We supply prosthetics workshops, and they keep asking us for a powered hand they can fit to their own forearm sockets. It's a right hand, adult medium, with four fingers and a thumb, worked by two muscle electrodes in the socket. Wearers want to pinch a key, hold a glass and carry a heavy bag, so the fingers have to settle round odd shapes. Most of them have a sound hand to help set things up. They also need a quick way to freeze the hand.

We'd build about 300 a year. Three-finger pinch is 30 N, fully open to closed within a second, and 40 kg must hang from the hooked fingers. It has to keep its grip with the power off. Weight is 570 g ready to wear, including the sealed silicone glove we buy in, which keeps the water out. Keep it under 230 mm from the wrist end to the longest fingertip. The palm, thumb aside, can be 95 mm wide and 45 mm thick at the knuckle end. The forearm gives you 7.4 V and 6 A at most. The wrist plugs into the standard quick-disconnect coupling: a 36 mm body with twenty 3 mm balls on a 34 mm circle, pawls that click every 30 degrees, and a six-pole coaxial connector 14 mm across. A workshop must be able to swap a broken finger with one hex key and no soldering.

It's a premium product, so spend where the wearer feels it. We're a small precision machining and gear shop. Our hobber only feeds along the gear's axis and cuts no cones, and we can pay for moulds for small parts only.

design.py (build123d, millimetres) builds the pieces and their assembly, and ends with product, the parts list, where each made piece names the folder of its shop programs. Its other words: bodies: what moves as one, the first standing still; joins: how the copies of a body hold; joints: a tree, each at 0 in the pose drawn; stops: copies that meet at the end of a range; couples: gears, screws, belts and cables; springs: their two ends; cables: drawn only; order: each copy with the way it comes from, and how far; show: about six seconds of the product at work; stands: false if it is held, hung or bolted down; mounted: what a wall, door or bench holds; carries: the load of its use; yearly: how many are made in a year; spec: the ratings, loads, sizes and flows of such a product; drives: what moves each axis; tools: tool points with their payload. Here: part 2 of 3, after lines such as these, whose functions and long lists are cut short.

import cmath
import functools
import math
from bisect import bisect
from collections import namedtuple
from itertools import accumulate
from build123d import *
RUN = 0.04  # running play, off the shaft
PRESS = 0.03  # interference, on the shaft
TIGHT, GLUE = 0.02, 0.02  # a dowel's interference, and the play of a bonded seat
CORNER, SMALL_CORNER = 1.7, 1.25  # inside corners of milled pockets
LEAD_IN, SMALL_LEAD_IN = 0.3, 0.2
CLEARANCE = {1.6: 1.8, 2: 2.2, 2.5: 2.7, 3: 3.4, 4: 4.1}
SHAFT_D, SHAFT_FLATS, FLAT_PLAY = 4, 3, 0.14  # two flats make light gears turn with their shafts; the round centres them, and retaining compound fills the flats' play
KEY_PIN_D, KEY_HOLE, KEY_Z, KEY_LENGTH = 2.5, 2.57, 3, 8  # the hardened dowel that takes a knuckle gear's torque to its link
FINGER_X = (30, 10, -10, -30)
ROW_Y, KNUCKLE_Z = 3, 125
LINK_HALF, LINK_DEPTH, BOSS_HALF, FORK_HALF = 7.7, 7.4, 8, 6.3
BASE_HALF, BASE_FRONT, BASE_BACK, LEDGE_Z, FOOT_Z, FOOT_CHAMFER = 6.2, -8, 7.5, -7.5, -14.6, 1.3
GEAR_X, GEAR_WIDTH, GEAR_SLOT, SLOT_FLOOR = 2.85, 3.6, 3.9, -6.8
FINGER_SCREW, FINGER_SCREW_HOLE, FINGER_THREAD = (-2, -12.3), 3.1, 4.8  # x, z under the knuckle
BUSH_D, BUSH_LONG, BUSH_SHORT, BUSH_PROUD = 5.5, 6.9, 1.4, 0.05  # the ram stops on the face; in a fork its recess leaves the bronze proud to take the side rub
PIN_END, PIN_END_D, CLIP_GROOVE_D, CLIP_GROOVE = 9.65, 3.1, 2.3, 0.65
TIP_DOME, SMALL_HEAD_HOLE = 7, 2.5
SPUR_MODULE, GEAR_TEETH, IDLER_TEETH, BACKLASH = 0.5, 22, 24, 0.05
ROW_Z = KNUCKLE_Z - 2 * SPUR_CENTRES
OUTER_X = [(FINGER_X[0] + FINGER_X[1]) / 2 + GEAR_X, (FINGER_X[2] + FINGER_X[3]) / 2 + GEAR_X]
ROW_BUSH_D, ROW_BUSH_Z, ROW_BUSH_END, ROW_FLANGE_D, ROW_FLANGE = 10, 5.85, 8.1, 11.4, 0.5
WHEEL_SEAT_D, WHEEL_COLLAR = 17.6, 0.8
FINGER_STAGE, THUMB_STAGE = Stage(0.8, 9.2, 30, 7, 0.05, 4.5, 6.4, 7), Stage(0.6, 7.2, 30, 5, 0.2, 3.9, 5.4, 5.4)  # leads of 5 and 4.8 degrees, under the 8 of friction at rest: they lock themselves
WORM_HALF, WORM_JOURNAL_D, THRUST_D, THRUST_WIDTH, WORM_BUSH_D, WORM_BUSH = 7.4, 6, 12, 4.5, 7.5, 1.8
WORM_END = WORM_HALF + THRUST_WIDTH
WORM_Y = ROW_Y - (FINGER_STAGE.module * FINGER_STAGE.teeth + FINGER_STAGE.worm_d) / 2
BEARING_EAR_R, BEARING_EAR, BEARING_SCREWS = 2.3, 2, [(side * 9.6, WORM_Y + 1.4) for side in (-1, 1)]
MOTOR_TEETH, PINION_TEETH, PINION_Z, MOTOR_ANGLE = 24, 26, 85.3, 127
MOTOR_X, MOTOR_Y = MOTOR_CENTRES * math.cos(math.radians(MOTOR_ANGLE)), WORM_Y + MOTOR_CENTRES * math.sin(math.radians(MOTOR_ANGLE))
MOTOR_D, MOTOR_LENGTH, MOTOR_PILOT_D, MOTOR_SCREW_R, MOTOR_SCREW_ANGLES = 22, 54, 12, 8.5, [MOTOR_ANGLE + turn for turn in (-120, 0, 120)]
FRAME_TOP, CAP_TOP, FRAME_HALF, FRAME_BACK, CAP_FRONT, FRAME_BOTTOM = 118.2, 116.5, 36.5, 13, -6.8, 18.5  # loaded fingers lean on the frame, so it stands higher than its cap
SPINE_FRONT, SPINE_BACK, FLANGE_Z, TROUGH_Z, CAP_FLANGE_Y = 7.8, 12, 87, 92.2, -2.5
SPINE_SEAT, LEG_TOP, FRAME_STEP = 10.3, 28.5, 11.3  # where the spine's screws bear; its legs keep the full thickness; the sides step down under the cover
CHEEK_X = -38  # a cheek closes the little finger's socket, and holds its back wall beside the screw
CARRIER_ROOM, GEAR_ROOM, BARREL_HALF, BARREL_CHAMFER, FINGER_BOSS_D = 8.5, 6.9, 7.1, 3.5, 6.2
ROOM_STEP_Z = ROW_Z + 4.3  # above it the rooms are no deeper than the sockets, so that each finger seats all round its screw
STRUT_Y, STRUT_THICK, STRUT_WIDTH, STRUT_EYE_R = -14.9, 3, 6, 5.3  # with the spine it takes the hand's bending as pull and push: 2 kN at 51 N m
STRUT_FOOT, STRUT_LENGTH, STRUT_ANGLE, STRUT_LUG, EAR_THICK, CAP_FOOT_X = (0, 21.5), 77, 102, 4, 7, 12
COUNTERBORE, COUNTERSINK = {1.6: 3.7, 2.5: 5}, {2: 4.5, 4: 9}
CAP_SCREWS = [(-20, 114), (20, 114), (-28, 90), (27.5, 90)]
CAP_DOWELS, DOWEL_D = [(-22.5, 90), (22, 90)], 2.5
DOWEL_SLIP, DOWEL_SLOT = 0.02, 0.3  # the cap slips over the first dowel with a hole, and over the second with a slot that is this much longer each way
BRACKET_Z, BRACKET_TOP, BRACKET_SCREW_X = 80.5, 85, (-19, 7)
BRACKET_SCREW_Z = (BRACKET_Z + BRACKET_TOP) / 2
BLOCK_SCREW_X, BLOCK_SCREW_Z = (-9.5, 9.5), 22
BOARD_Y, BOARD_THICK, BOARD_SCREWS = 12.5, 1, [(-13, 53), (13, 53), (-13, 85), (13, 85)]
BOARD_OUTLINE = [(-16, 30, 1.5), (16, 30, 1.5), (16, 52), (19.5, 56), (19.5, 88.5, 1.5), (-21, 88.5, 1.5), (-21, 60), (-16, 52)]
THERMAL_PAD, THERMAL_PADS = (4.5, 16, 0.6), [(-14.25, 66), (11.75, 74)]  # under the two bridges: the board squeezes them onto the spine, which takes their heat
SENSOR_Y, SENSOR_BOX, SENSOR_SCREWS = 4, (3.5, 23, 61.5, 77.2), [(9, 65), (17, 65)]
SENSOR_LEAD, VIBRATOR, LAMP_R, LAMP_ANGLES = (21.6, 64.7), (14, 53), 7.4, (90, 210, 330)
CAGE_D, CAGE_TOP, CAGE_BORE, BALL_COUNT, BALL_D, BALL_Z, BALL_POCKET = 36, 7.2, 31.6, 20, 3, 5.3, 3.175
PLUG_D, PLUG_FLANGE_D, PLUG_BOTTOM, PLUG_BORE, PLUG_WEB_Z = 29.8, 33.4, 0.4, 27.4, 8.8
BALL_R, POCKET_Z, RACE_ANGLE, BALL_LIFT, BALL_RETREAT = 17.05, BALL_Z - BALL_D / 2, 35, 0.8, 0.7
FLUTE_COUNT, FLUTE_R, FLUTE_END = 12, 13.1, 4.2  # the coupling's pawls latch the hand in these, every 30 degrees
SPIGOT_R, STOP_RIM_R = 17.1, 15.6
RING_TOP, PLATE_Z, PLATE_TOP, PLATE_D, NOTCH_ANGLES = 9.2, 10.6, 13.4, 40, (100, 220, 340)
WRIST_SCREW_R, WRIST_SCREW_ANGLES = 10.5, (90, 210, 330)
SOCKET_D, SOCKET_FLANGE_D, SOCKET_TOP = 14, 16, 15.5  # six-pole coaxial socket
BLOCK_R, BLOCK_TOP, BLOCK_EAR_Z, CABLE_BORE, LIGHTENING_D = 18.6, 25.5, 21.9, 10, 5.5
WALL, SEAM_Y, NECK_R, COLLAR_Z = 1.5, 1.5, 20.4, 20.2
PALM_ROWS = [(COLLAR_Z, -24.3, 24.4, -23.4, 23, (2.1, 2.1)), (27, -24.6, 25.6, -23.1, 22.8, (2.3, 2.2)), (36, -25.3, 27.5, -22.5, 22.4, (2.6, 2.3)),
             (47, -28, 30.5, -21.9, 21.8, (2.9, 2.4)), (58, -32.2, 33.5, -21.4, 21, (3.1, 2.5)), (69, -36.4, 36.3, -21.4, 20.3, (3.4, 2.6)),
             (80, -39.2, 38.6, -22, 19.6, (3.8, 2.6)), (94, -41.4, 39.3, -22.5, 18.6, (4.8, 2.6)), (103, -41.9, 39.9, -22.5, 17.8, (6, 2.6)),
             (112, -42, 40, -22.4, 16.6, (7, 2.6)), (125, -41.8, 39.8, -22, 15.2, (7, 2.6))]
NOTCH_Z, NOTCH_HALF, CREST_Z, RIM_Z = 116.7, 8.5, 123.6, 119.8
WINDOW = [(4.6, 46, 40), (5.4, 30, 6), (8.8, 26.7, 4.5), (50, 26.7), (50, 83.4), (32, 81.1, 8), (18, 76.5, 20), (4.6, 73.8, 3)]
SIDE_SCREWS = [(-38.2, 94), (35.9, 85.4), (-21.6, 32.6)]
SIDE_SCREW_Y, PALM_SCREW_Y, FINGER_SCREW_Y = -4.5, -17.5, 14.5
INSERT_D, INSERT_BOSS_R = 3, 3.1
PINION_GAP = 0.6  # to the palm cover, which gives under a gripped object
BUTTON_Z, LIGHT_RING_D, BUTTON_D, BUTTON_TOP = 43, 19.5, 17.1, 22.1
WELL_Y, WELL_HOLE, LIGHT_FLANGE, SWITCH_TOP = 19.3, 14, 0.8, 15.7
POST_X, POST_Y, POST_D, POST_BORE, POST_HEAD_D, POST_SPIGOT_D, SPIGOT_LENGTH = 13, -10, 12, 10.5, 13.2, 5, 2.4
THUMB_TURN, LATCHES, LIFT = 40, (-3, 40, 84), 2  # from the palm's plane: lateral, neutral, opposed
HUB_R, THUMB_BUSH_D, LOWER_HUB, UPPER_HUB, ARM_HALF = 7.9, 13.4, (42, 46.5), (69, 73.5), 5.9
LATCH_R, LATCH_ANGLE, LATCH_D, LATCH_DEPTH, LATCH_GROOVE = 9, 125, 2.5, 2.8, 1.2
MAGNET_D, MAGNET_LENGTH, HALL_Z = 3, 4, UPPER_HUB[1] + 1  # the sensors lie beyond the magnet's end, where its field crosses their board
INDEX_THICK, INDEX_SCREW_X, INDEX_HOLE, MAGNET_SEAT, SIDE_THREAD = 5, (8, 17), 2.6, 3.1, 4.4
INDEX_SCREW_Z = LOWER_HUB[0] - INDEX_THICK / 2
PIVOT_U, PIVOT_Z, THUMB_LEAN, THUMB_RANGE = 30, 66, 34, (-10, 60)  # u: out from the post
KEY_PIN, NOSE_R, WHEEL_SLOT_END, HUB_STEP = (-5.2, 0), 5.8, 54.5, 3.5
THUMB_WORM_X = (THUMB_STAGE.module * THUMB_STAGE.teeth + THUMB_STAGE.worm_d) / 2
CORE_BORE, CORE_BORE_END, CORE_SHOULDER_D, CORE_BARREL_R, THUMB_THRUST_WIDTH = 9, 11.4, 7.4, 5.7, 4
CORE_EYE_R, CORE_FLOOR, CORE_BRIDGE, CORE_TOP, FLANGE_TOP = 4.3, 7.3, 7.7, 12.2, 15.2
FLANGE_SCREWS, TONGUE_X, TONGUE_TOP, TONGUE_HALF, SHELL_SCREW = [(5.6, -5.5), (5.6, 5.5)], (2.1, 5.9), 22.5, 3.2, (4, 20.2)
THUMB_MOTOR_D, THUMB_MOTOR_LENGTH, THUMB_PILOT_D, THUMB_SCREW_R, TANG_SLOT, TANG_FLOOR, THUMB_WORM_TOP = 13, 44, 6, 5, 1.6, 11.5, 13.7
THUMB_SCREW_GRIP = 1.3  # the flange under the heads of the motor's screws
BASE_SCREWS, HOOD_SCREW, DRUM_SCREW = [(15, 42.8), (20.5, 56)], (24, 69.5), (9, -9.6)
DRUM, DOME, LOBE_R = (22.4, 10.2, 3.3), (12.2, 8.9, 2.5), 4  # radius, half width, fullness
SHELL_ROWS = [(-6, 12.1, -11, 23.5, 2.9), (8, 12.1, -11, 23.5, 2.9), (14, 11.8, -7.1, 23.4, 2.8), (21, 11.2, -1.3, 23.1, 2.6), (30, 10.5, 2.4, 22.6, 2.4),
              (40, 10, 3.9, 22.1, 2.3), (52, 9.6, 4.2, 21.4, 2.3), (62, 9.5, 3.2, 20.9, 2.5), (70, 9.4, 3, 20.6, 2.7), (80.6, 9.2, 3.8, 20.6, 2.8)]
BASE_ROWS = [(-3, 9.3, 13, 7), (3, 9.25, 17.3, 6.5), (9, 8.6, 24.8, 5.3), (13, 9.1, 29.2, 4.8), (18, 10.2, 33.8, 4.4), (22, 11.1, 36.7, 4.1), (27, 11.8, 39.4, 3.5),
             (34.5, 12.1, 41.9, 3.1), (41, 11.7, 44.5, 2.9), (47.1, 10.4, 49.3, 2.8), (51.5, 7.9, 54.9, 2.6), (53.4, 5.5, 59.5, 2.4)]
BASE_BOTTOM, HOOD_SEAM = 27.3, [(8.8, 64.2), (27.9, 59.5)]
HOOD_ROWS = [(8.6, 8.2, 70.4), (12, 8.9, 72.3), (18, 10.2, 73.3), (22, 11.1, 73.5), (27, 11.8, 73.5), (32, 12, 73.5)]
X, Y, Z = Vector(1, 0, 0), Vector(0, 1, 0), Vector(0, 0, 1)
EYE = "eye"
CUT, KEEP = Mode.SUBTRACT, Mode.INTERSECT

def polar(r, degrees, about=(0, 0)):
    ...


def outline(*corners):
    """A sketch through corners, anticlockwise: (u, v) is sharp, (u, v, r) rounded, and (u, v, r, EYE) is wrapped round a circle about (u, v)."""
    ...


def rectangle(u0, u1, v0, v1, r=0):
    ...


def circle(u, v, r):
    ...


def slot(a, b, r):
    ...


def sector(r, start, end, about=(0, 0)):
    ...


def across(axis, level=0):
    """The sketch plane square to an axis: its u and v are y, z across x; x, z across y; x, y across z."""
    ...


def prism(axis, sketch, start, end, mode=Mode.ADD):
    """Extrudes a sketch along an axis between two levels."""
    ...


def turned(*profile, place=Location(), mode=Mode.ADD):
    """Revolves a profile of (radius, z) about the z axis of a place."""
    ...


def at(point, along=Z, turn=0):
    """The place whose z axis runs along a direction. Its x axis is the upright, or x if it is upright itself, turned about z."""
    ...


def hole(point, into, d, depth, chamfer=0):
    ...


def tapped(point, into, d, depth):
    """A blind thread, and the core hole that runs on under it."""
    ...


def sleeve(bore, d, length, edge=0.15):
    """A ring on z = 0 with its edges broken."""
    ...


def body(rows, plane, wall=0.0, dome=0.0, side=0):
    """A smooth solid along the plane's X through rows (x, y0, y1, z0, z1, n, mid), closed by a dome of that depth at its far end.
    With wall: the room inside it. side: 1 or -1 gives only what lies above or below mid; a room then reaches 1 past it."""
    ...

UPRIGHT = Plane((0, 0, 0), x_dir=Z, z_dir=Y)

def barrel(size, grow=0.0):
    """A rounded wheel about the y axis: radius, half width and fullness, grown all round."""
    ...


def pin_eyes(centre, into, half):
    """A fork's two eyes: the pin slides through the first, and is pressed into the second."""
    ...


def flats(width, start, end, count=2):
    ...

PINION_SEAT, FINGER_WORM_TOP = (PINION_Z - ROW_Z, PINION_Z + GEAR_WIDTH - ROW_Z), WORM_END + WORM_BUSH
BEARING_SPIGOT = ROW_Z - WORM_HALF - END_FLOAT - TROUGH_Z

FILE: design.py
def make_bearing_flange():
    """The finger worm's lower bearing; its spigot's face takes the thrust of opening. The origin is on its joint face."""
    left, right = [(x, y - WORM_Y) for x, y in BEARING_SCREWS]
    with BuildPart() as part:
        prism("z", outline((*left, BEARING_EAR_R, EYE), (0, 0, BARREL_HALF - 0.5, EYE), (*right, BEARING_EAR_R, EYE), (0, 0, BARREL_HALF - 0.5, EYE)), -BEARING_EAR, 0)
        prism("z", circle(0, 0, (THRUST_D - RUN) / 2), 0, BEARING_SPIGOT)
        hole((0, 0, BEARING_SPIGOT), -Z, SHAFT_D, BEARING_SPIGOT + BEARING_EAR, SMALL_LEAD_IN)
        for x, y in (left, right):
            hole((x, y, 0), -Z, CLEARANCE[2], BEARING_EAR)
    return part.part


# ---------------------------------------------------------------- frame; drawn in place
SEAT_Z = KNUCKLE_Z + FOOT_Z
BEARING_WALL = (ROW_BUSH_Z + ROW_FLANGE, ROW_BUSH_END)
BEARING_WALLS = [[(x + side * d, ROW_Y, ROW_Z) for d in BEARING_WALL] for x in OUTER_X for side in (-1, 1)]  # both faces of each
WHEEL_SLOT, WHEEL_ROOM = (-FINGER_STAGE.width / 2 - 0.7, FINGER_STAGE.width / 2 + WHEEL_COLLAR + 0.3), 13.4  # the teeth clear the slot's round corners as the row floats
FINGER_SCREWS = [(x + FINGER_SCREW[0], KNUCKLE_Z + FINGER_SCREW[1]) for x in FINGER_X]


def gearbox_rooms(side, socket_floor):
    """Cuts one half of the gearbox: the differentials' rooms, the bushes' seats and the fingers' sockets."""
    near, far = BEARING_WALL
    top, low = SEAT_Z + 3, ROW_Z - CARRIER_ROOM
    for x0, x1, high in [(x - near, x + near, 0.4) for x in OUTER_X] + [(OUTER_X[1] + far, OUTER_X[0] - far, 1.6)]:
        prism("y", rectangle(x0, x1, low, SEAT_Z + high, CORNER), ROW_Y, socket_floor, CUT)
        prism("y", rectangle(x0, x1, low, ROOM_STEP_Z, CORNER), ROW_Y, ROW_Y + side * CARRIER_ROOM, CUT)
    for x0, x1 in ((OUTER_X[1] - far - 4.3, OUTER_X[1] - far), (OUTER_X[0] + far, OUTER_X[0] + far + 4.3)):
        prism("y", rectangle(x0, x1, low + 0.4, top, CORNER), ROW_Y, ROW_Y + side * GEAR_ROOM, CUT)
    for x in FINGER_X:
        out = x > 20 or (x < -20 and side < 0)  # open to the outside
        prism("y", rectangle(x - BASE_HALF - 0.05 - 3 * out * (x < 0), x + BASE_HALF + 0.05 + 3 * out * (x > 0), SEAT_Z, FRAME_TOP + 3, SMALL_CORNER), ROW_Y, socket_floor, CUT)
    for x in OUTER_X:
        prism("x", circle(ROW_Y, ROW_Z, ROW_BUSH_D / 2), x - far - 0.5, x + far + 0.5, CUT)


def gearbox_outline(top, left, *below):
    return outline(*below, (31.5, FLANGE_Z, 1), (FRAME_HALF, TROUGH_Z + 1, 1), (FRAME_HALF, top, 1), (left, top, 1), (left, 109, 1), (-31.5, 104, 3.5), (-31.5, FLANGE_Z, 1))


SPINE_SCREWS = [(x, BRACKET_SCREW_Z) for x in BRACKET_SCREW_X] + [(x, INDEX_SCREW_Z) for x in INDEX_SCREW_X]


def make_frame():
    with BuildPart() as part:
        with BuildSketch(across("y", FRAME_BACK)):
            add(gearbox_outline(FRAME_TOP, CHEEK_X, (-24, FLANGE_Z, 3.5), (-22.5, 78, 3), (-16.5, 62, 20), (-16.5, 34, 10), (-12.7, FRAME_BOTTOM, 1), (-4.5, FRAME_BOTTOM, 1), (-4.5, 27, 3.5), (4.5, 27, 3.5), (4.5, FRAME_BOTTOM, 1),
                                (13, FRAME_BOTTOM, 1), (14.5, 30, 10), (20.5, 36, 4), (20.5, 80, 6), (24, FLANGE_Z, 3.5)))
        extrude(amount=FRAME_BACK - ROW_Y)
        with BuildSketch(across("y", SPINE_FRONT)):  # the spine's front, with the sensor board's seat left standing
            add(outline((-40, 0), (40, 0), (40, FLANGE_Z), (18, FLANGE_Z), (15, FLANGE_Z + 2.6, 3.5), (-16, FLANGE_Z + 2.6, 3.5), (-19, FLANGE_Z), (-40, FLANGE_Z)))
        extrude(amount=10, mode=CUT)
        prism("y", slot(*SENSOR_SCREWS, 2.6), SENSOR_Y, SPINE_FRONT)
        prism("y", rectangle(-40, 40, LEG_TOP, TROUGH_Z), SPINE_BACK, FRAME_BACK, CUT)
        prism("y", rectangle(-8, 3, 81, TROUGH_Z - 2, 2.5), SPINE_SEAT, FRAME_BACK, CUT)  # metal keeps away from the antenna
        for x0, x1, level in ((-40, FINGER_X[3] - BASE_HALF, SPINE_BACK), (34.2, 40, FRAME_STEP)):
            prism("y", rectangle(x0, x1, 0, 130), level, FRAME_BACK, CUT)
        for x, z in BOARD_SCREWS:
            prism("y", circle(x, z, 2.3), SPINE_BACK, BOARD_Y)
            hole((x, BOARD_Y, z), -Y, 2, BOARD_Y - SPINE_FRONT)
        for window in ((-8, 0, 32, 48), (-6, 4, 51.5, 60), (-12, 3, 63.5, 77)):
            prism("y", rectangle(*window, 3.3), ROW_Y, FRAME_BACK, CUT)
        gearbox_rooms(1, ROW_Y + BASE_BACK + 0.02)
        prism("y", rectangle(*WHEEL_SLOT, ROW_Z - WHEEL_ROOM, ROW_Z + WHEEL_ROOM, SMALL_CORNER), ROW_Y, ROW_Y + BASE_BACK + 0.02, CUT)
        prism("y", rectangle(*WHEEL_SLOT, ROW_Z - 11.3, ROW_Z + 11.3, CORNER), ROW_Y, FRAME_BACK, CUT)
        for x, z in FINGER_SCREWS:  # the screws bear on metal; their bosses locate the back cover
            prism("y", circle(x, z, FINGER_BOSS_D / 2), FRAME_BACK, FINGER_SCREW_Y)
            hole((x, SPINE_FRONT, z), Y, FINGER_SCREW_HOLE, 10)
        for x, z in CAP_SCREWS:
            hole((x, ROW_Y, z), Y, CLEARANCE[2.5], 10)
            hole((x, SPINE_FRONT, z), Y, COUNTERBORE[2.5], 10)
        for x, z in CAP_DOWELS:
            hole((x, ROW_Y, z), Y, DOWEL_D - TIGHT, 10)
        for x, z in SPINE_SCREWS:
            hole((x, SPINE_SEAT, z), Y, COUNTERBORE[2.5], 10)
        for x, z, d in [(x, z, 2.5) for x, z in SPINE_SCREWS] + [(x, BLOCK_SCREW_Z, 3) for x in BLOCK_SCREW_X]:
            hole((x, SPINE_FRONT, z), Y, CLEARANCE[d], 10)
        for x, z in SENSOR_SCREWS:
            hole((x, SENSOR_Y, z), Y, 2, 10)
    return part.part


BARREL_TOP, BARREL_FRONT, CAP_BOTTOM = ROW_Z + FINGER_WORM_TOP, WORM_Y - BARREL_HALF, FLANGE_Z + 2.7
WHEEL_STEP, WHEEL_FLOOR, STRUT_ENDS = WORM_Y + 6.9, WORM_Y + 3.5, [STRUT_FOOT, polar(STRUT_LENGTH, STRUT_ANGLE, STRUT_FOOT)]


def make_gearbox_cap():
    lug_x, lug_z = STRUT_ENDS[1]
    with BuildPart() as part:
        with BuildSketch(across("y", ROW_Y)):
            add(gearbox_outline(CAP_TOP, -FRAME_HALF, (-19, FLANGE_Z, 1), (-16, CAP_BOTTOM, 3.5), (15, CAP_BOTTOM, 3.5), (18, FLANGE_Z, 1)))
        extrude(amount=ROW_Y - CAP_FRONT)
        prism("y", rectangle(-40, 40, 80, TROUGH_Z), CAP_FRONT, CAP_FLANGE_Y, CUT)
        prism("z", outline((-BARREL_HALF, BARREL_FRONT + BARREL_CHAMFER), (BARREL_CHAMFER - BARREL_HALF, BARREL_FRONT), (BARREL_HALF - BARREL_CHAMFER, BARREL_FRONT),
                           (BARREL_HALF, BARREL_FRONT + BARREL_CHAMFER), (BARREL_HALF, CAP_FRONT), (-BARREL_HALF, CAP_FRONT)), TROUGH_Z, BARREL_TOP)
        with BuildSketch(across("y", CAP_FRONT)):  # the barrel's foot, for the strut and the bearing flange
            add(outline((lug_x - STRUT_LUG, TROUGH_Z, 1), (CAP_FOOT_X, TROUGH_Z, 1), (CAP_FOOT_X, TROUGH_Z + 5.5, 1), (BARREL_HALF, TROUGH_Z + 5.5, 3.3), (BARREL_HALF, ROW_Z + 4), (-BARREL_HALF, ROW_Z + 4),
                        (-BARREL_HALF, lug_z + STRUT_LUG, 3.3), (lug_x - STRUT_LUG, lug_z + STRUT_LUG, STRUT_LUG)))
        extrude(amount=CAP_FRONT - STRUT_Y)
        gearbox_rooms(-1, ROW_Y + BASE_FRONT - 0.05)
        prism("y", rectangle(*WHEEL_SLOT, 80, ROW_Z + WHEEL_ROOM, SMALL_CORNER), ROW_Y, WHEEL_STEP, CUT)
        prism("y", rectangle(*WHEEL_SLOT, ROW_Z - 9.5, ROW_Z + 9.5, CORNER), ROW_Y, WHEEL_FLOOR, CUT)
        hole((0, WORM_Y, TROUGH_Z), Z, THRUST_D + GLUE, ROW_Z + WORM_END - TROUGH_Z, LEAD_IN)  # its shoulder takes the grip's thrust
        hole((0, WORM_Y, BARREL_TOP), -Z, WORM_BUSH_D, WORM_BUSH, SMALL_LEAD_IN)
        for x, y in BEARING_SCREWS:
            tapped((x, y, TROUGH_Z), Z, 2, 4.6)
        hole((lug_x, STRUT_Y, lug_z), Y, 4, ROW_Y - CARRIER_ROOM - STRUT_Y)
        for x, z in CAP_SCREWS:
            hole((x, ROW_Y, z), -Y, 2.5, 10)
        (hole_x, hole_z), (slot_x, slot_z) = CAP_DOWELS
        hole((hole_x, ROW_Y, hole_z), -Y, DOWEL_D + DOWEL_SLIP, 10)
        prism("y", slot((slot_x - DOWEL_SLOT, slot_z), (slot_x + DOWEL_SLOT, slot_z), (DOWEL_D + RUN) / 2), ROW_Y, CAP_FLANGE_Y, CUT)
    return part.part


MOTOR_SCREWS = [polar(MOTOR_SCREW_R, a, (MOTOR_X, MOTOR_Y)) for a in MOTOR_SCREW_ANGLES]


def make_motor_bracket():
    with BuildPart() as part:
        with BuildSketch(across("z", BRACKET_Z)):
            add(outline((-21.5, SPINE_FRONT), (-21.5, 1, 3), (MOTOR_X, MOTOR_Y, 11, EYE), (POST_X, POST_Y, 7.8, EYE), (10, SPINE_FRONT)))
        extrude(amount=BRACKET_TOP - BRACKET_Z)
        for x, y, d in ((MOTOR_X, MOTOR_Y, MOTOR_PILOT_D), (POST_X, POST_Y, POST_D)):
            hole((x, y, BRACKET_Z), Z, d, BRACKET_TOP - BRACKET_Z, LEAD_IN)
        for x, y in MOTOR_SCREWS:  # the heads lie under the motor's gear
            hole((x, y, BRACKET_TOP), -Z, CLEARANCE[2], BRACKET_TOP - BRACKET_Z, (COUNTERSINK[2] - CLEARANCE[2]) / 2)
        for x in BRACKET_SCREW_X:
            tapped((x, SPINE_FRONT, BRACKET_SCREW_Z), -Y, 2.5, SIDE_THREAD)
    return part.part


def make_palm_strut():
    """Along x from its lower eye; the screws' heads lie in its face at +z."""
    length, half, flare = STRUT_LENGTH, STRUT_WIDTH / 2, 2 * STRUT_EYE_R
    with BuildPart() as part:
        prism("z", outline((0, 0, STRUT_EYE_R, EYE), (flare, -half, 8), (length - flare, -half, 8), (length, 0, STRUT_EYE_R, EYE), (length - flare, half, 8), (flare, half, 8)), 0, STRUT_THICK)
        for x in (0, length):
            hole((x, 0, STRUT_THICK), -Z, CLEARANCE[4], STRUT_THICK, (COUNTERSINK[4] - CLEARANCE[4]) / 2)
    return part.part


WRIST_SCREWS = [polar(WRIST_SCREW_R, a) for a in WRIST_SCREW_ANGLES]

def make_wrist_block():
    with BuildPart() as part:
        prism("z", circle(0, 0, BLOCK_R) & rectangle(-20, 20, STRUT_Y, 20), PLATE_TOP, FRAME_BOTTOM)
        prism("z", rectangle(-STRUT_LUG, STRUT_LUG, STRUT_Y, STRUT_Y + EAR_THICK), FRAME_BOTTOM, BLOCK_TOP)
        for x in BLOCK_SCREW_X:
            prism("z", rectangle(x - 2.9, x + 2.9, 0, SPINE_FRONT, 1), FRAME_BOTTOM, BLOCK_TOP)
        prism("z", circle(POST_X, POST_Y, 4.1), FRAME_BOTTOM, BLOCK_TOP)
        turned((BLOCK_R, PLATE_TOP), (25, PLATE_TOP), (25, BLOCK_EAR_Z), (BLOCK_R, BLOCK_EAR_Z), mode=CUT)  # room for the covers' neck
        hole((0, 0, PLATE_TOP), Z, SOCKET_D + 0.2, FRAME_BOTTOM - PLATE_TOP - 2)
        hole((0, 0, PLATE_TOP), Z, CABLE_BORE, FRAME_BOTTOM - PLATE_TOP)
        for x, y in ((-8.5, 12.2), (8.5, 12.2)):  # lightening
            hole((x, y, PLATE_TOP), Z, LIGHTENING_D, FRAME_BOTTOM - PLATE_TOP)
        hole((POST_X, POST_Y, BLOCK_TOP), -Z, POST_SPIGOT_D, SPIGOT_LENGTH + 0.2, LEAD_IN)
        hole((POST_X, POST_Y, BLOCK_TOP), -Z, POST_SPIGOT_D - 0.2, SPIGOT_LENGTH + 0.7)
        for x, y in WRIST_SCREWS:
            hole((x, y, PLATE_TOP), Z, 3, FRAME_BOTTOM - PLATE_TOP)
        for x in BLOCK_SCREW_X:
            hole((x, SPINE_FRONT, BLOCK_SCREW_Z), -Y, 3, SPINE_FRONT)
        hole((STRUT_FOOT[0], STRUT_Y, STRUT_FOOT[1]), Y, 4, EAR_THICK)
    return part.part


def make_main_board():
    with BuildPart() as part:  # x as in the hand, y down the hand; the parts face the back cover
        extrude(outline(*[(p[0], -p[1], *p[2:]) for p in reversed(BOARD_OUTLINE)]), amount=BOARD_THICK, dir=Z)
        for x, z in BOARD_SCREWS:
            hole((x, -z, 0), Z, CLEARANCE[2], BOARD_THICK)
    return part.part


def make_sensor_board():
    with BuildPart() as part:  # x as in the hand, y up the hand; the Hall sensors face the post
        extrude(rectangle(*SENSOR_BOX, 1), amount=BOARD_THICK, dir=Z)
        for x, z in SENSOR_SCREWS:
            hole((x, z, 0), Z, CLEARANCE[2], BOARD_THICK)
    return part.part


# ---------------------------------------------------------------- wrist; drawn in place
def race(r):
    """The point at a radius on the cone under the balls."""
    touch_r, touch_z = polar(BALL_D / 2 + 0.02, 180 + RACE_ANGLE, (BALL_R, BALL_Z))
    return r, touch_z + (touch_r - r) / math.tan(math.radians(RACE_ANGLE))


RACE = [race((PLUG_FLANGE_D - 0.15) / 2), race(PLUG_D / 2)]
FLUTES = [polar(FLUTE_R, 360 / FLUTE_COUNT * (k + 0.5)) for k in range(FLUTE_COUNT)]


def plug_profile(stock=0.0):
    r, flange, bore = PLUG_D / 2, RACE[0][0], PLUG_BORE / 2
    return [(bore + 2 * LEAD_IN, PLUG_BOTTOM), (flange - LEAD_IN, PLUG_BOTTOM), (flange, PLUG_BOTTOM + LEAD_IN), *[(x, z + stock) for x, z in RACE], (r, PLATE_Z - LEAD_IN), (r - LEAD_IN, PLATE_Z),
            (SOCKET_D / 2 + 0.05, PLATE_Z), (SOCKET_D / 2 + 0.05, PLUG_WEB_Z), (bore, PLUG_WEB_Z), (bore, PLUG_BOTTOM + 2 * LEAD_IN)]


def ball_pocket(place, depth):
    """Round-bottomed; its bottom lies at the place's origin."""
    turned((0, 0), (BALL_POCKET / 2, 0, BALL_POCKET / 2), (BALL_POCKET / 2, depth), (0, depth), place=place, mode=CUT)


def make_wrist_plug():
    with BuildPart() as part:
        turned(*plug_profile())
        for x, y in FLUTES:
            ball_pocket(at((x, y, FLUTE_END), -Z), FLUTE_END)
        for x, y in WRIST_SCREWS:
            hole((x, y, PLUG_WEB_Z), Z, CLEARANCE[3], 3)
    return part.part


BALL_ANGLES, BALL_TOP = [360 / BALL_COUNT * (k + 0.5) for k in range(BALL_COUNT)], BALL_Z + BALL_D / 2


def make_ball_cage():
    """Each pocket is sunk twice, so that its ball can fall back."""
    r, recess = CAGE_D / 2, SPIGOT_R + 0.1
    with BuildPart() as part:
        turned((PLUG_FLANGE_D / 2, 0), (r - 0.5, 0), (r, 0.5), (r, CAGE_TOP), (recess, CAGE_TOP), (recess, BALL_TOP - 0.1), (CAGE_BORE / 2, BALL_TOP - 0.1), race(CAGE_BORE / 2), race(PLUG_FLANGE_D / 2))
        for angle in BALL_ANGLES:
            for pocket_r in (BALL_R, BALL_R - BALL_RETREAT):
                ball_pocket(Rot(0, 0, angle) * Pos(pocket_r, 0, POCKET_Z), CAGE_TOP - POCKET_Z)
    return part.part


def make_thrust_ring():
    """Its spigot bears on the balls; its rim meets the wrist plate before the wave spring is flat."""
    bore, r, rim, edge = PLUG_D / 2 + 0.1, CAGE_D / 2, PLATE_Z - BALL_LIFT, 0.2
    with BuildPart() as part:
        turned((bore, BALL_TOP), (SPIGOT_R, BALL_TOP), (SPIGOT_R, CAGE_TOP), (r - edge, CAGE_TOP), (r, CAGE_TOP + edge), (r, RING_TOP - edge), (r - edge, RING_TOP), (STOP_RIM_R, RING_TOP), (STOP_RIM_R, rim), (bore, rim))
    return part.part


def make_wrist_plate():
    """Pushed or tilted, the hand bears with this rim on the forearm's ring."""
    with BuildPart() as part:
        with BuildSketch(across("z", PLATE_Z)):
            Circle(PLATE_D / 2)
            for angle in NOTCH_ANGLES:  # for the spanner
                add(Rot(0, 0, angle) * rectangle(PLATE_D / 2 - 1.7, PLATE_D, -5, 5, CORNER), mode=CUT)
        extrude(amount=PLATE_TOP - PLATE_Z)
        hole((0, 0, PLATE_Z), Z, SOCKET_FLANGE_D + 0.1, 1)
        hole((0, 0, PLATE_Z), Z, SOCKET_D + 0.1, 4)
        for x, y in WRIST_SCREWS:
            hole((x, y, PLATE_Z), Z, CLEARANCE[3], 4)
    return part.part


# ---------------------------------------------------------------- covers; drawn in place
@functools.cache
def palm_body(side, wall=0.0):
    return body([(*row, SEAM_Y) for row in PALM_ROWS], UPRIGHT, wall, side=side)


SCOOP = Plane((34.9, -8.3, 80), z_dir=(0.865, -0.5, -0.26))  # the flat above the thumb's window


def cover_shell(side, room_top, bosses):
    """One half of the hand's shell with its half of the neck. bosses: sketches across y that stay solid from a level out to the wall."""
    with BuildPart() as room:
        add(palm_body(side, WALL))
        prism("z", rectangle(-50, 50, -30, 30), COLLAR_Z + WALL, room_top, KEEP)
        if side < 0:
            extrude(SCOOP.offset(-WALL) * rectangle(-40, 40, -40, 40), amount=10, dir=SCOOP.z_dir, mode=CUT)
        for sketch, start, end in bosses:
            prism("y", sketch, start, end, CUT)
    with BuildPart() as part:
        add(palm_body(side))
        if side < 0:
            extrude(SCOOP * rectangle(-40, 40, -40, 40), amount=10, dir=SCOOP.z_dir, mode=CUT)
        with BuildSketch(across("z", PLATE_TOP + 0.1)):
            Circle(NECK_R)
            add(rectangle(-30, 30, SEAM_Y, SEAM_Y - side * 30), mode=CUT)
        extrude(amount=COLLAR_Z - PLATE_TOP)
        add(room.part, mode=CUT)
        prism("z", circle(0, 0, BLOCK_R + 0.25), PLATE_TOP, COLLAR_Z + WALL + 0.5, CUT)
    return part.part


def make_palm_cover():
    bosses = [(circle(x, z, 2.9), -30, SEAM_Y + 2) for x, z in SIDE_SCREWS] + [(circle(x, z, 3.7), -30, CAP_FRONT) for x, z in CAP_SCREWS[:2]]
    with BuildPart() as part:
        add(cover_shell(-1, NOTCH_Z - 1.3, bosses))
        prism("x", outline((-28, 111), (-22.9, 111), (-22.2, 118.6, 7), (-4.5, CREST_Z + 0.3, 3), (-1.5, RIM_Z), (5, RIM_Z), (5, 130), (-28, 130)), -50, 50, CUT)  # crest between the fingers
        prism("z", rectangle(-FRAME_HALF - 0.3, FRAME_HALF + 0.3, CAP_FRONT, 5), 110, CAP_TOP + 0.25, CUT)
        prism("z", outline((-BARREL_HALF - 0.2, BARREL_FRONT + BARREL_CHAMFER - 0.1), (BARREL_CHAMFER - BARREL_HALF - 0.1, BARREL_FRONT - 0.2), (BARREL_HALF - BARREL_CHAMFER + 0.1, BARREL_FRONT - 0.2),
                           (BARREL_HALF + 0.2, BARREL_FRONT + BARREL_CHAMFER - 0.1), (BARREL_HALF + 0.2, 0), (-BARREL_HALF - 0.2, 0)), TROUGH_Z - 3, BARREL_TOP + 0.2, CUT)
        prism("z", circle(0, WORM_Y, SPUR_MODULE * (PINION_TEETH + 2) / 2 + PINION_GAP), PINION_Z - PINION_GAP, PINION_Z + GEAR_WIDTH + PINION_GAP, CUT)
        prism("z", rectangle(0, FRAME_HALF + 0.15, CAP_FRONT - 0.15, 5), TROUGH_Z - 0.5, 100, CUT)
        prism("z", rectangle(-FRAME_HALF - 0.3, FRAME_HALF + 0.3, -1.5, 5), 110, 130, CUT)
        for x in FINGER_X:
            prism("y", rectangle(x - NOTCH_HALF, x + NOTCH_HALF, NOTCH_Z, 135, 2), -30, 5, CUT)
        for x0, x1 in ((-50, FINGER_X[3] - 5), (FINGER_X[0] + 5, 50)):
            prism("y", rectangle(x0, x1, RIM_Z, 135), -30, 5, CUT)
        prism("y", outline(*WINDOW), -30, 5, CUT)
        for x, z in SIDE_SCREWS:
            prism("y", slot((x, z), (x + math.copysign(8, x), z), 2.1 if z < 50 else 2.3), -30, SIDE_SCREW_Y, CUT)
            hole((x, SEAM_Y, z), -Y, CLEARANCE[2] + 0.1, 10)
        for x, z in CAP_SCREWS[:2]:
            hole((x, PALM_SCREW_Y, z), -Y, 5.4, 10)
            hole((x, CAP_FRONT, z), -Y, CLEARANCE[2.5] + 0.1, CAP_FRONT - PALM_SCREW_Y)
    return part.part


def make_back_cover():
    bosses = [(circle(x, z, INSERT_BOSS_R), SEAM_Y - 2, 30) for x, z in SIDE_SCREWS] + [(circle(x, z, FINGER_BOSS_D / 2 + 1.3), FRAME_BACK, 30) for x, z in FINGER_SCREWS] + [(circle(0, BUTTON_Z, LIGHT_RING_D / 2 + 1.3), WELL_Y - 1, 30)]
    bosses += [(rectangle(-50, 50, CAP_TOP, 130), FRAME_BACK + 0.3, 30)]  # backs the bevel of the rim
    with BuildPart() as part:
        add(cover_shell(1, FRAME_TOP + 0.3, bosses))
        prism("x", outline((-5, RIM_Z), (13.9, RIM_Z, 2), (16.7, RIM_Z - 2.8), (20, RIM_Z - 2.8), (20, 130), (-5, 130)), -50, 50, CUT)
        prism("z", rectangle(FINGER_X[3] - NOTCH_HALF, FINGER_X[0] + NOTCH_HALF, -10, ROW_Y + BASE_BACK + 0.4, 3), FRAME_TOP - 0.5, 130, CUT)
        for x in (-20, 0, 20):  # valleys between the knuckles
            turned((0, 0), (14, 0), (14, 45), (0, 45), place=Location((x, 33.05, 90), (7.4, 0, 0)), mode=CUT)
        prism("z", Location((POST_X, POST_Y), -LATCHES[0]) * rectangle(5, 50, -12.8, 12.8), WINDOW[3][1], SIDE_SCREWS[1][1] - INSERT_BOSS_R - 0.1, CUT)  # room for the thumb in its lateral latch, up to the insert's boss
        for x, z in SIDE_SCREWS:
            hole((x, SEAM_Y, z), Y, INSERT_D, 5.5)
        for x, z in FINGER_SCREWS:
            hole((x, FRAME_BACK, z), Y, FINGER_BOSS_D + 0.4, 10)
        hole((0, WELL_Y, BUTTON_Z), Y, LIGHT_RING_D + 0.2, 10)
        hole((0, WELL_Y, BUTTON_Z), -Y, WELL_HOLE, 2)
        for angle in LAMP_ANGLES:
            prism("y", slot(*[polar(LAMP_R + r, angle, (0, BUTTON_Z)) for r in (-1.3, 1.3)], 1.1), WELL_Y - 2, WELL_Y, CUT)
    return part.part


def make_light_ring():
    """Its flange gathers the lamps' light, and carries the button."""
    r, high = LIGHT_RING_D / 2, BUTTON_TOP - WELL_Y
    with BuildPart() as part:
        turned((WELL_HOLE / 2, 0), (r, 0), (r, high - 0.2), (r - 0.2, high), (BUTTON_D / 2 + 0.05, high), (BUTTON_D / 2 + 0.05, LIGHT_FLANGE), (WELL_HOLE / 2, LIGHT_FLANGE))
    return part.part


def make_button():
    """A diaphragm in the light ring; its stem presses the board's switch."""
    r, high, stem = BUTTON_D / 2, BUTTON_TOP - WELL_Y, SWITCH_TOP - WELL_Y
    with BuildPart() as part:
        turned((0, stem), (1.6, stem), (2, high - 1, 0.5), (r - 1.2, high - 1.1, 0.5), (r - 1.1, LIGHT_FLANGE), (r, LIGHT_FLANGE), (r, high - 0.1, 0.5), (0, high + 0.1))
    return part.part


# ---------------------------------------------------------------- thumb carrier: x out from the post, the palm side toward -y
LATCH = polar(LATCH_R, LATCH_ANGLE)
PIVOT = (PIVOT_U, PIVOT_Z)
POST_TOP_STOP, POST_TOP, POST_FLOOR = UPPER_HUB[1] + LIFT, BRACKET_TOP - 0.5, BLOCK_TOP + 7


def make_thumb_post():
    r, spigot, foot = (POST_D - RUN) / 2, (POST_SPIGOT_D - RUN) / 2, BLOCK_TOP - SPIGOT_LENGTH
    with BuildPart() as part:
        turned((0, foot), (spigot - LEAD_IN, foot), (spigot, foot + LEAD_IN), (spigot, BLOCK_TOP), (r - LEAD_IN, BLOCK_TOP), (r, BLOCK_TOP + LEAD_IN), (r, POST_TOP_STOP), (POST_HEAD_D / 2, POST_TOP_STOP),
               (POST_HEAD_D / 2, BRACKET_Z), (r, BRACKET_Z), (r, POST_TOP - LEAD_IN), (r - LEAD_IN, POST_TOP), (0, POST_TOP))
        hole((0, 0, POST_TOP), -Z, POST_BORE, POST_TOP - POST_FLOOR)
    return part.part


def make_post_bush():
    """Steel lined with PTFE, so that the carrier slides even if the thumb is lifted by its tip."""
    return sleeve(POST_D + 0.03, THUMB_BUSH_D + PRESS, LOWER_HUB[1] - LOWER_HUB[0])


LATCH_SPRING = {"wire": 0.8, "outer": 15.2, "active_coils": 2, "free_length": 18, "fitted_length": BRACKET_Z - UPPER_HUB[1]}


def make_latch_spring():
    with BuildPart() as part:
        Cylinder(LATCH_SPRING["outer"] / 2, LATCH_SPRING["fitted_length"], align=(Align.CENTER, Align.CENTER, Align.MIN))
        Hole(LATCH_SPRING["outer"] / 2 - LATCH_SPRING["wire"])
    return part.part


LATCH_HOLES = [polar(LATCH_R, LATCH_ANGLE - turn, (POST_X, POST_Y)) for turn in LATCHES]


def make_index_plate():
    """Three holes latch the thumb; lifted, the pin runs in the groove, whose ends stop it."""
    top, post, r = LOWER_HUB[0], (POST_X, POST_Y), INDEX_HOLE / 2
    with BuildPart() as part:
        with BuildSketch(across("z", top - INDEX_THICK)):
            add(outline((4, -6.4, 1), (22, -6.4, 1), (22, -2, 3), (19.5, 2, 3.5), (19.5, SPINE_FRONT), (5.5, SPINE_FRONT), (5.5, 2, 3.5), (4, -2, 3)))
            add(circle(*post, POST_D / 2 + 0.4), mode=CUT)
        extrude(amount=INDEX_THICK)
        with BuildSketch(across("z", top - LATCH_GROOVE)):
            SlotArc(Edge.make_three_point_arc(*LATCH_HOLES), 2 * r)
        extrude(amount=LATCH_GROOVE, mode=CUT)
        for x, y in LATCH_HOLES:
            hole((x, y, top), -Z, 2 * r, INDEX_THICK)
        for x in INDEX_SCREW_X:
            tapped((x, SPINE_FRONT, INDEX_SCREW_Z), -Y, 2.5, SIDE_THREAD)
    return part.part


def make_thumb_carrier():
    low, high = BASE_SCREWS[0][1] - 2.6, UPPER_HUB[1]
    with BuildPart() as part:
        with BuildSketch(across("z", low)):
            add(outline((0, 0, HUB_R, EYE), (*LATCH, 2.5, EYE)))
            add(rectangle(0, PIVOT_U + NOSE_R + 1, -ARM_HALF, ARM_HALF))
            fillet([v for v in vertices() if 4 < v.X < 7], 5)
        extrude(amount=high - low)
        with BuildSketch(across("y", 15)):
            add(outline((-12, LOWER_HUB[0]), (11.8, LOWER_HUB[0], 2.5), (*BASE_SCREWS[0], 2.6, EYE), (20, 50.5, 5), (*PIVOT, NOSE_R, EYE), (*HOOD_SCREW, 2.1, EYE), (20, 65, 2.5), (10.5, 65, 2.5), (8.2, 69.5, 2.5),
                        (8.2, high), (-12, high), (-12, UPPER_HUB[0]), (HUB_R - 1.3, UPPER_HUB[0], 2.5), (HUB_R - 1.3, LOWER_HUB[1], 2.5), (-12, LOWER_HUB[1])))
        extrude(amount=30, mode=KEEP)
        prism("z", rectangle(PIVOT_U - 11.6, 45, -THUMB_STAGE.width / 2 - 0.05, THUMB_STAGE.width / 2 + 0.05, 2.5), WHEEL_SLOT_END, high, CUT)
        prism("z", rectangle(0, 13, -9, 9) - circle(0, 0, HUB_R), high - HUB_STEP, high, CUT)
        hole((0, 0, high), -Z, THUMB_BUSH_D, high - low, LEAD_IN)
        hole((*LATCH, LOWER_HUB[0]), Z, LATCH_D - TIGHT, LOWER_HUB[1] - LOWER_HUB[0])
        hole((*LATCH, high), -Z, MAGNET_SEAT, MAGNET_LENGTH)
        pin_eyes((PIVOT_U, 0, PIVOT_Z), Y, ARM_HALF)
        hole((PIVOT_U + KEY_PIN[0], -ARM_HALF, PIVOT_Z + KEY_PIN[1]), Y, KEY_PIN_D - TIGHT, 2 * ARM_HALF)
        prism("y", slot((12.4, 52.5), (12.4, 59), 3.4), -ARM_HALF, ARM_HALF, CUT)  # lightening
        hole((BASE_SCREWS[0][0], ARM_HALF, BASE_SCREWS[0][1]), -Y, 2, 2 * ARM_HALF)
        hole((BASE_SCREWS[1][0], ARM_HALF, BASE_SCREWS[1][1]), -Y, 2, ARM_HALF)
        hole((HOOD_SCREW[0], -ARM_HALF, HOOD_SCREW[1]), Y, 1.6, ARM_HALF)
    return part.part


AT_PIVOT = Pos(PIVOT_U, 0, PIVOT_Z)
COVER_SEAT = 7  # where the heads of the covers' screws bear


def make_thumb_base_cover():
    rows = [(u, -half, half, low, PIVOT_Z + 20, n, PIVOT_Z) for u, half, low, n in BASE_ROWS]
    with BuildPart() as room:
        add(body([(-4, *rows[0][1:]), *rows[1:9]], Plane.XY, 1.2, side=-1))
        prism("y", rectangle(-5, 38, BASE_BOTTOM + 1.2, 70), -15, 15, KEEP)
        for k, (u, z) in enumerate(BASE_SCREWS):
            for side in (-1, 1)[k:]:
                prism("y", circle(u, z, 3.2), side * (ARM_HALF + 0.05), side * 15, CUT)
    with BuildPart() as sweep_room:
        add(AT_PIVOT * barrel(DRUM, 0.45))
        prism("y", sector(30, DRUM_ANGLES[0] - THUMB_LEAN + THUMB_RANGE[0] - 10, 70, PIVOT), -15, 15, KEEP)
    with BuildPart() as part:
        add(body(rows, Plane.XY, side=-1))
        prism("y", outline((3.2, BASE_BOTTOM), (60, BASE_BOTTOM), (60, 55), (51, 55.2, 14), (43, 58, 20), (32, 63.9, 2), (HOOD_SEAM[1][0], HOOD_SEAM[1][1], 0.6), (*HOOD_SEAM[0], 1.5),
                           (-0.8, 55.5, 5), (-1.2, 49, 3), (2.9, 46.5, 2)), -15, 15, KEEP)
        add(room.part, mode=CUT)
        add(sweep_room.part, mode=CUT)
        prism("y", circle(*PIVOT, LOBE_R + 0.5), -15, 15, CUT)
        prism("z", circle(0, 0, POST_D / 2 + 0.5), 20, 35, CUT)
        prism("y", rectangle(-5, 11.8, LOWER_HUB[0] - INDEX_THICK - LATCH_DEPTH - 0.5, LOWER_HUB[0] + 0.6, 1), 0, 15, CUT)  # passes the index plate
        for k, (u, z) in enumerate(BASE_SCREWS):
            for side in (-1, 1)[k:]:
                hole((u, side * COVER_SEAT, z), Y * side, 4.6, 8)
                hole((u, 0, z), Y * side, CLEARANCE[2] + 0.1, 15)
    return part.part


MOUTH = 110  # the shell's inner edge, in degrees about the pivot
CABLE_EXIT = 11.6


def make_thumb_hood():
    (u0, z0), (u1, z1) = HOOD_SEAM
    swept = MOUTH + THUMB_RANGE[1] + 1.5
    with BuildPart() as dome:
        add(AT_PIVOT * barrel(DOME))
        prism("y", sector(20, MOUTH + 3, swept + 4, PIVOT), -15, 15, KEEP)
    with BuildPart() as room:
        add(AT_PIVOT * barrel(DOME, -1))
        prism("y", rectangle(15, 45, 50, 80), -ARM_HALF - 0.05, ARM_HALF + 0.05, KEEP)
        prism("y", outline((*HOOD_SCREW, 2.3, EYE), (15, 60), (30, 60), (30, 72.1)), -ARM_HALF - 0.05, ARM_HALF + 0.05)
        prism("y", outline((5, 55), (30, 55), (30, 67.1), (13.7, 67.1), (13.7, 70.4), (9.8, 69.6), (5, 69.6)), -ARM_HALF - 0.05, ARM_HALF + 0.05)
    with BuildPart() as part:
        add(body([(u, -half, half, 40, top, 4.5, 58) for u, half, top in HOOD_ROWS], Plane.XY, side=1))
        prism("y", outline((u0, z0 + 0.3), (u1 - 0.3, z1 + 0.4), (PIVOT_U - 0.6, PIVOT_Z - 3.5), (PIVOT_U - 0.6, 80), (u0, 80)), -15, 15, KEEP)
        prism("y", sector(15.2, 0, swept, PIVOT), -15, 15, CUT)  # the shell's edge passes here as the thumb bends
        add(dome.part)
        add(room.part, mode=CUT)
        prism("y", outline((*PIVOT, CORE_EYE_R + 0.3, EYE), polar(20, 60, PIVOT), polar(20, 98, PIVOT)), -15, 15, CUT)
        prism("y", rectangle(PIVOT_U - 4.7, 35, 55, PIVOT_Z), -BOSS_HALF - 0.25, BOSS_HALF + 0.25, CUT)  # the core's fork
        prism("z", rectangle(0, CABLE_EXIT + 1.3, -2.3, 2.3, 1.3), 60, 80, CUT)  # open toward the post: the hood goes on over the leads
        hole((HOOD_SCREW[0], -COVER_SEAT, HOOD_SCREW[1]), -Y, SMALL_HEAD_HOLE + 0.2, 8)
        hole((HOOD_SCREW[0], 0, HOOD_SCREW[1]), -Y, CLEARANCE[1.6], 15)
    return part.part


# ---------------------------------------------------------------- thumb: origin on its pin, z along the motor, x toward the nail
CORE_END, CORE_WINDOW = -CORE_BORE_END - 1, THUMB_WORM_X - 2.4


def core_section(grow=0.0):
    return outline((-CORE_EYE_R - grow, -BOSS_HALF - grow), (10.2, -BOSS_HALF - grow), (THUMB_WORM_X, 0, CORE_BARREL_R + grow, EYE), (10.2, BOSS_HALF + grow), (-CORE_EYE_R - grow, BOSS_HALF + grow))


def make_thumb_core():
    out = THUMB_WORM_X + CORE_BARREL_R
    with BuildPart() as part:
        extrude(across("z", CORE_END) * core_section(), amount=CORE_TOP - CORE_END, dir=Z)
        with BuildSketch(across("y", 10)):
            add(outline((0, 0, CORE_EYE_R - 0.01, EYE), (CORE_FLOOR, CORE_END), (out - 1.5, CORE_END), (out + 1, CORE_END + 3.6), (out + 1, CORE_TOP), (3.4, CORE_TOP)))
        extrude(amount=20, mode=KEEP)
        prism("x", rectangle(-ARM_HALF - 0.1, ARM_HALF + 0.1, -20, CORE_BRIDGE, CORNER), -5, CORE_FLOOR, CUT)
        prism("x", rectangle(-2.9, 2.9, 0, 20), -5, CORE_FLOOR, CUT)
        prism("x", rectangle(-2.9, 2.9, -7.15, 7.15, CORNER), 0, CORE_WINDOW, CUT)
        hole((THUMB_WORM_X, 0, CORE_TOP), -Z, CORE_BORE + GLUE, CORE_TOP + CORE_BORE_END, LEAD_IN)
        hole((THUMB_WORM_X, 0, CORE_TOP), -Z, CORE_SHOULDER_D, CORE_TOP - CORE_END)
        for side in (-1, 1):
            hole((0, side * BOSS_HALF, 0), -Y * side, BUSH_D, BOSS_HALF, SMALL_LEAD_IN)
        for x, y in FLANGE_SCREWS:
            tapped((x, y, CORE_TOP), -Z, 2, 3.5)
        tapped((DRUM_SCREW[0], BOSS_HALF, DRUM_SCREW[1]), -Y, 1.6, 2.8)
    return part.part


def flange_section(grow=0.0):
    (x, y), r = FLANGE_SCREWS[1], 2.3 + grow
    return outline((THUMB_WORM_X, 0, 7.7 + grow, EYE), (x, y, r, EYE), (TONGUE_X[0] - grow, TONGUE_HALF + grow), (TONGUE_X[0] - grow, -TONGUE_HALF - grow), (x, -y, r, EYE))


def make_motor_flange():
    with BuildPart() as part:
        extrude(across("z", CORE_TOP) * flange_section(), amount=FLANGE_TOP - CORE_TOP, dir=Z)
        prism("z", rectangle(*TONGUE_X, -TONGUE_HALF, TONGUE_HALF), FLANGE_TOP, TONGUE_TOP)
        prism("z", circle(THUMB_WORM_X, 0, (CORE_BORE - RUN) / 2), CORE_BORE_END, CORE_TOP)  # spigot that takes the grip's thrust
        hole((THUMB_WORM_X, 0, FLANGE_TOP), -Z, THUMB_PILOT_D, 5)
        prism("z", slot((THUMB_WORM_X, -THUMB_SCREW_R), (THUMB_WORM_X, THUMB_SCREW_R), COUNTERBORE[1.6] / 2), CORE_BORE_END, FLANGE_TOP - THUMB_SCREW_GRIP, CUT)  # one pocket takes both screws' heads
        for side in (-1, 1):
            hole((THUMB_WORM_X, side * THUMB_SCREW_R, FLANGE_TOP), -Z, CLEARANCE[1.6], 4)
        for x, y in FLANGE_SCREWS:
            hole((x, y, FLANGE_TOP), -Z, CLEARANCE[2], FLANGE_TOP - CORE_TOP)
        hole((SHELL_SCREW[0], TONGUE_HALF, SHELL_SCREW[1]), -Y, 2, 2 * TONGUE_HALF)
    return part.part


DRUM_ANGLES = (-58, 27)


def make_thumb_drum():
    """The knuckle that shows between shell and base cover as the thumb bends."""
    with BuildPart() as room:
        add(barrel(DRUM, -1))
        prism("y", rectangle(-25, 25, -25, 25), -BOSS_HALF - 0.05, BOSS_HALF + 0.05, KEEP)
    with BuildPart() as part:
        add(barrel(DRUM))
        prism("y", sector(30, *DRUM_ANGLES), -15, 15, KEEP)
        add(room.part, mode=CUT)
        prism("y", outline((0, 0), (CORE_FLOOR, CORE_END - 0.2), (10.4, CORE_END - 0.2), (10.4, 0)), -BOSS_HALF - 0.05, BOSS_HALF + 0.05, CUT)
        prism("y", circle(0, 0, LOBE_R + 0.6), -15, 15, CUT)
        hole((DRUM_SCREW[0], BOSS_HALF + 0.9, DRUM_SCREW[1]), Y, SMALL_HEAD_HOLE + 0.2, 5)
        hole((DRUM_SCREW[0], 0, DRUM_SCREW[1]), Y, CLEARANCE[1.6], 15)
    return part.part


SHELL_SEAT = TONGUE_HALF + 2.2

def make_thumb_shell():
    rows = [(z, -half, half, pad, nail, n, (pad + nail) / 2) for z, half, pad, nail, n in SHELL_ROWS]
    along = Plane((0, 0, 0), x_dir=Z, z_dir=X)
    motor_end = FLANGE_TOP + THUMB_MOTOR_LENGTH
    with BuildPart() as room:  # hollow between the rib on the flange and the rib on the motor's end
        add(body(rows[2:8], along, 1.5))
        prism("z", rectangle(-20, 30, -15, 15), TONGUE_TOP + 0.5, motor_end - 9, KEEP)
    with BuildPart() as mouth:
        add(barrel(DRUM, 0.2))
        prism("y", sector(30, -90, DRUM_ANGLES[1] + 1.5), -15, 15, KEEP)
    with BuildPart() as part:
        add(body(rows, along, dome=7))
        prism("y", outline((22, 59), (30, 59), (30, 90), (11.4, 90), (14.6, 74, 80), (17.2, 64.5, 6)), -15, 15, CUT)  # nail
        nail = [face for face in part.faces() if face.geom_type != GeomType.BSPLINE and 58 < face.center().Z < 80]
        fillet([edge for face in nail for edge in face.edges() if edge.geom_type == GeomType.BSPLINE], 1)
        with BuildSketch(across("y", 15)):
            add(outline((0, 0), (16, 4.9, 30), (30, 13.4), (30, 90), (-20, 90), polar(22, MOUTH + THUMB_LEAN)))
            Circle(LOBE_R)
        extrude(amount=30, mode=KEEP)
        extrude(across("y", -3) * outline((-14, 15.4), (-6, 15.4, 1.5), (-4.8, 23), (-14, 23)), amount=17, dir=(0.55, 1, 0), mode=CUT)  # the heel clears the window's edge in the key grip
        add(room.part, mode=CUT)
        add(mouth.part, mode=CUT)
        add(barrel(DOME, 0.4), mode=CUT)
        prism("y", slot((0, 0), (0, -10), 3.4), -PIN_END - 0.3, PIN_END + 0.3, CUT)
        prism("z", core_section(0.2), -10, CORE_TOP + 0.2, CUT)
        prism("z", flange_section(0.2), -10, FLANGE_TOP + 2.3, CUT)
        prism("y", outline((-0.6, 0), (7, 0), (7, TONGUE_TOP + 1), (1.2, TONGUE_TOP + 1), (-0.6, 19)), -TONGUE_HALF - 0.05, TONGUE_HALF + 0.05, CUT)  # the tongue, and the cables beside it
        prism("z", circle(THUMB_WORM_X, 0, THUMB_MOTOR_D / 2 + 0.2), 0, motor_end + 0.5, CUT)
        prism("z", slot((THUMB_WORM_X, -7.1), (THUMB_WORM_X, 7.1), 1.2), motor_end - 10, motor_end, CUT)
        hole((SHELL_SCREW[0], SHELL_SEAT, SHELL_SCREW[1]), Y, 4.4, 10)
        hole((SHELL_SCREW[0], 0, SHELL_SCREW[1]), Y, CLEARANCE[2] + 0.1, 15)
    return part.part


# ---------------------------------------------------------------- bought parts
HEADS = {"ISO4762": {1.6: (3, 1.6), 2: (3.8, 2), 2.5: (4.5, 2.5), 3: (5.5, 3)}, "ISO7380": {2.5: (4.7, 1.4), 3: (5.7, 1.65)}, "ISO7045": {1.6: (3.2, 1.3), 2: (4, 1.6)}, "miniature": {1.6: (2.4, 0.5)}}


def make_screw(kind, d, length):
    head, high = HEADS[kind][d]
    crown = [(head / 2, 0.9 * high), (0.46 * head, high)] if kind == "ISO4762" else [(head / 2, 0.2 * high), (0.42 * head, 0.6 * high), (0.28 * head, high)]
    with BuildPart() as part:
        turned((0, -length), (0.38 * d, -length), (d / 2, 0.12 * d - length), (d / 2, 0), (head / 2, 0), *crown, (0, high))
        prism("z", outline(*[polar(0.38 * d, 60 * k) for k in range(6)]), 0.35 * high, high, CUT)
    return part.part


def make_sunk_screw(d, length):
    head = 1.12 * d
    with BuildPart() as part:
        turned((0, -length), (0.4 * d, -length), (d / 2, 0.1 * d - length), (d / 2, d / 2 - head), (head, 0), (0, 0))
        prism("z", outline(*[polar(0.36 * d, 60 * k) for k in range(6)]), -0.45 * d, 0, CUT)
    return part.part


def make_dowel(d, length):
    with BuildPart() as part:
        turned((0, 0), (0.4 * d, 0), (d / 2, 0.1 * d), (d / 2, length - 0.1 * d), (0.4 * d, length), (0, length))
    return part.part


def make_tube(bore, d, length):
    with BuildPart() as part:
        turned((bore / 2, 0), (d / 2, 0), (d / 2, length), (bore / 2, length))
    return part.part


def make_insert():
    with BuildPart() as part:
        turned((1, -4), (INSERT_D / 2, -4), (INSERT_D / 2, 0), (1, 0))
    return part.part


def make_thermal_pad():
    with BuildPart() as part:
        Box(*THERMAL_PAD, align=(Align.CENTER, Align.CENTER, Align.MIN))
    return part.part


def make_clip():
    with BuildPart() as part:
        with BuildSketch():
            Circle(3)
            Circle(CLIP_GROOVE_D / 2, mode=CUT)
            add(outline((0, -0.97), (0.7, -0.97), (3.2, -1.3), (3.2, 1.3), (0.7, 0.97), (0, 0.97)), mode=CUT)
        extrude(amount=0.6)
    return part.part


def make_ball():
    with BuildPart() as part:
        Sphere(BALL_D / 2)
    return part.part


def make_wave_spring():
    """As it sits: 37 N and 620 MPa; at the thrust ring's stop, 74 N and 1240 MPa."""
    thick, waves, steps = 0.5, 3, 48
    rise = lambda k: (PLATE_Z - RING_TOP - thick) * (1 - math.cos(waves * 2 * math.pi * k / steps)) / 2
    ring = lambda r, lift: Edge.make_spline([(*polar(r, 360 * k / steps - 100), rise(k) + lift) for k in range(steps)], periodic=True)
    rims = [ring(STOP_RIM_R + 0.2, 0), ring(CAGE_D / 2 - 0.1, 0), ring(CAGE_D / 2 - 0.1, thick), ring(STOP_RIM_R + 0.2, thick)]
    with BuildPart() as part:
        add(Solid(Shell([Face.make_surface_from_curves(a, b) for a, b in zip(rims, rims[1:] + rims[:1])])).fix())
    return part.part


def make_coaxial_socket():
    with BuildPart() as part:
        turned((3.5, 1), (SOCKET_D / 2, 1), (SOCKET_D / 2, PLATE_Z), (SOCKET_FLANGE_D / 2, PLATE_Z), (SOCKET_FLANGE_D / 2, PLATE_Z + 1), (SOCKET_D / 2, PLATE_Z + 1), (SOCKET_D / 2, SOCKET_TOP), (0, SOCKET_TOP), (0, 13.5), (3.5, 13.5))
    return part.part


def make_gearmotor(d, length, pilot, shaft, screws, thread):
    """The case, its face on z = 0."""
    r = d / 2
    with BuildPart() as part:
        turned((0, -length), (r - 0.4, -length), (r, 0.4 - length), (r, -0.42 * length - 0.5), (r - 0.3, -0.42 * length - 0.25), (r, -0.42 * length), (r, 0), (pilot / 2 - 0.01, 0), (pilot / 2 - 0.01, 1), (0, 1))
        hole((0, 0, 1), -Z, shaft + 0.1, 6)
        for x, y in screws:
            hole((x, y, 0), -Z, thread, 4.5)
    return part.part


def make_motor_shaft(d, length, width, flat):
    with BuildPart() as part:
        turned((0, -4.9), (d / 2, -4.9), (d / 2, length - 0.2), (d / 2 - 0.2, length), (0, length))
        flats(width, length - flat, length)
    return part.part


# ---------------------------------------------------------------- places
FINGERS = ("index", "middle", "ring", "little")
KNUCKLES = [Vector(x, ROW_Y, KNUCKLE_Z) for x in FINGER_X]
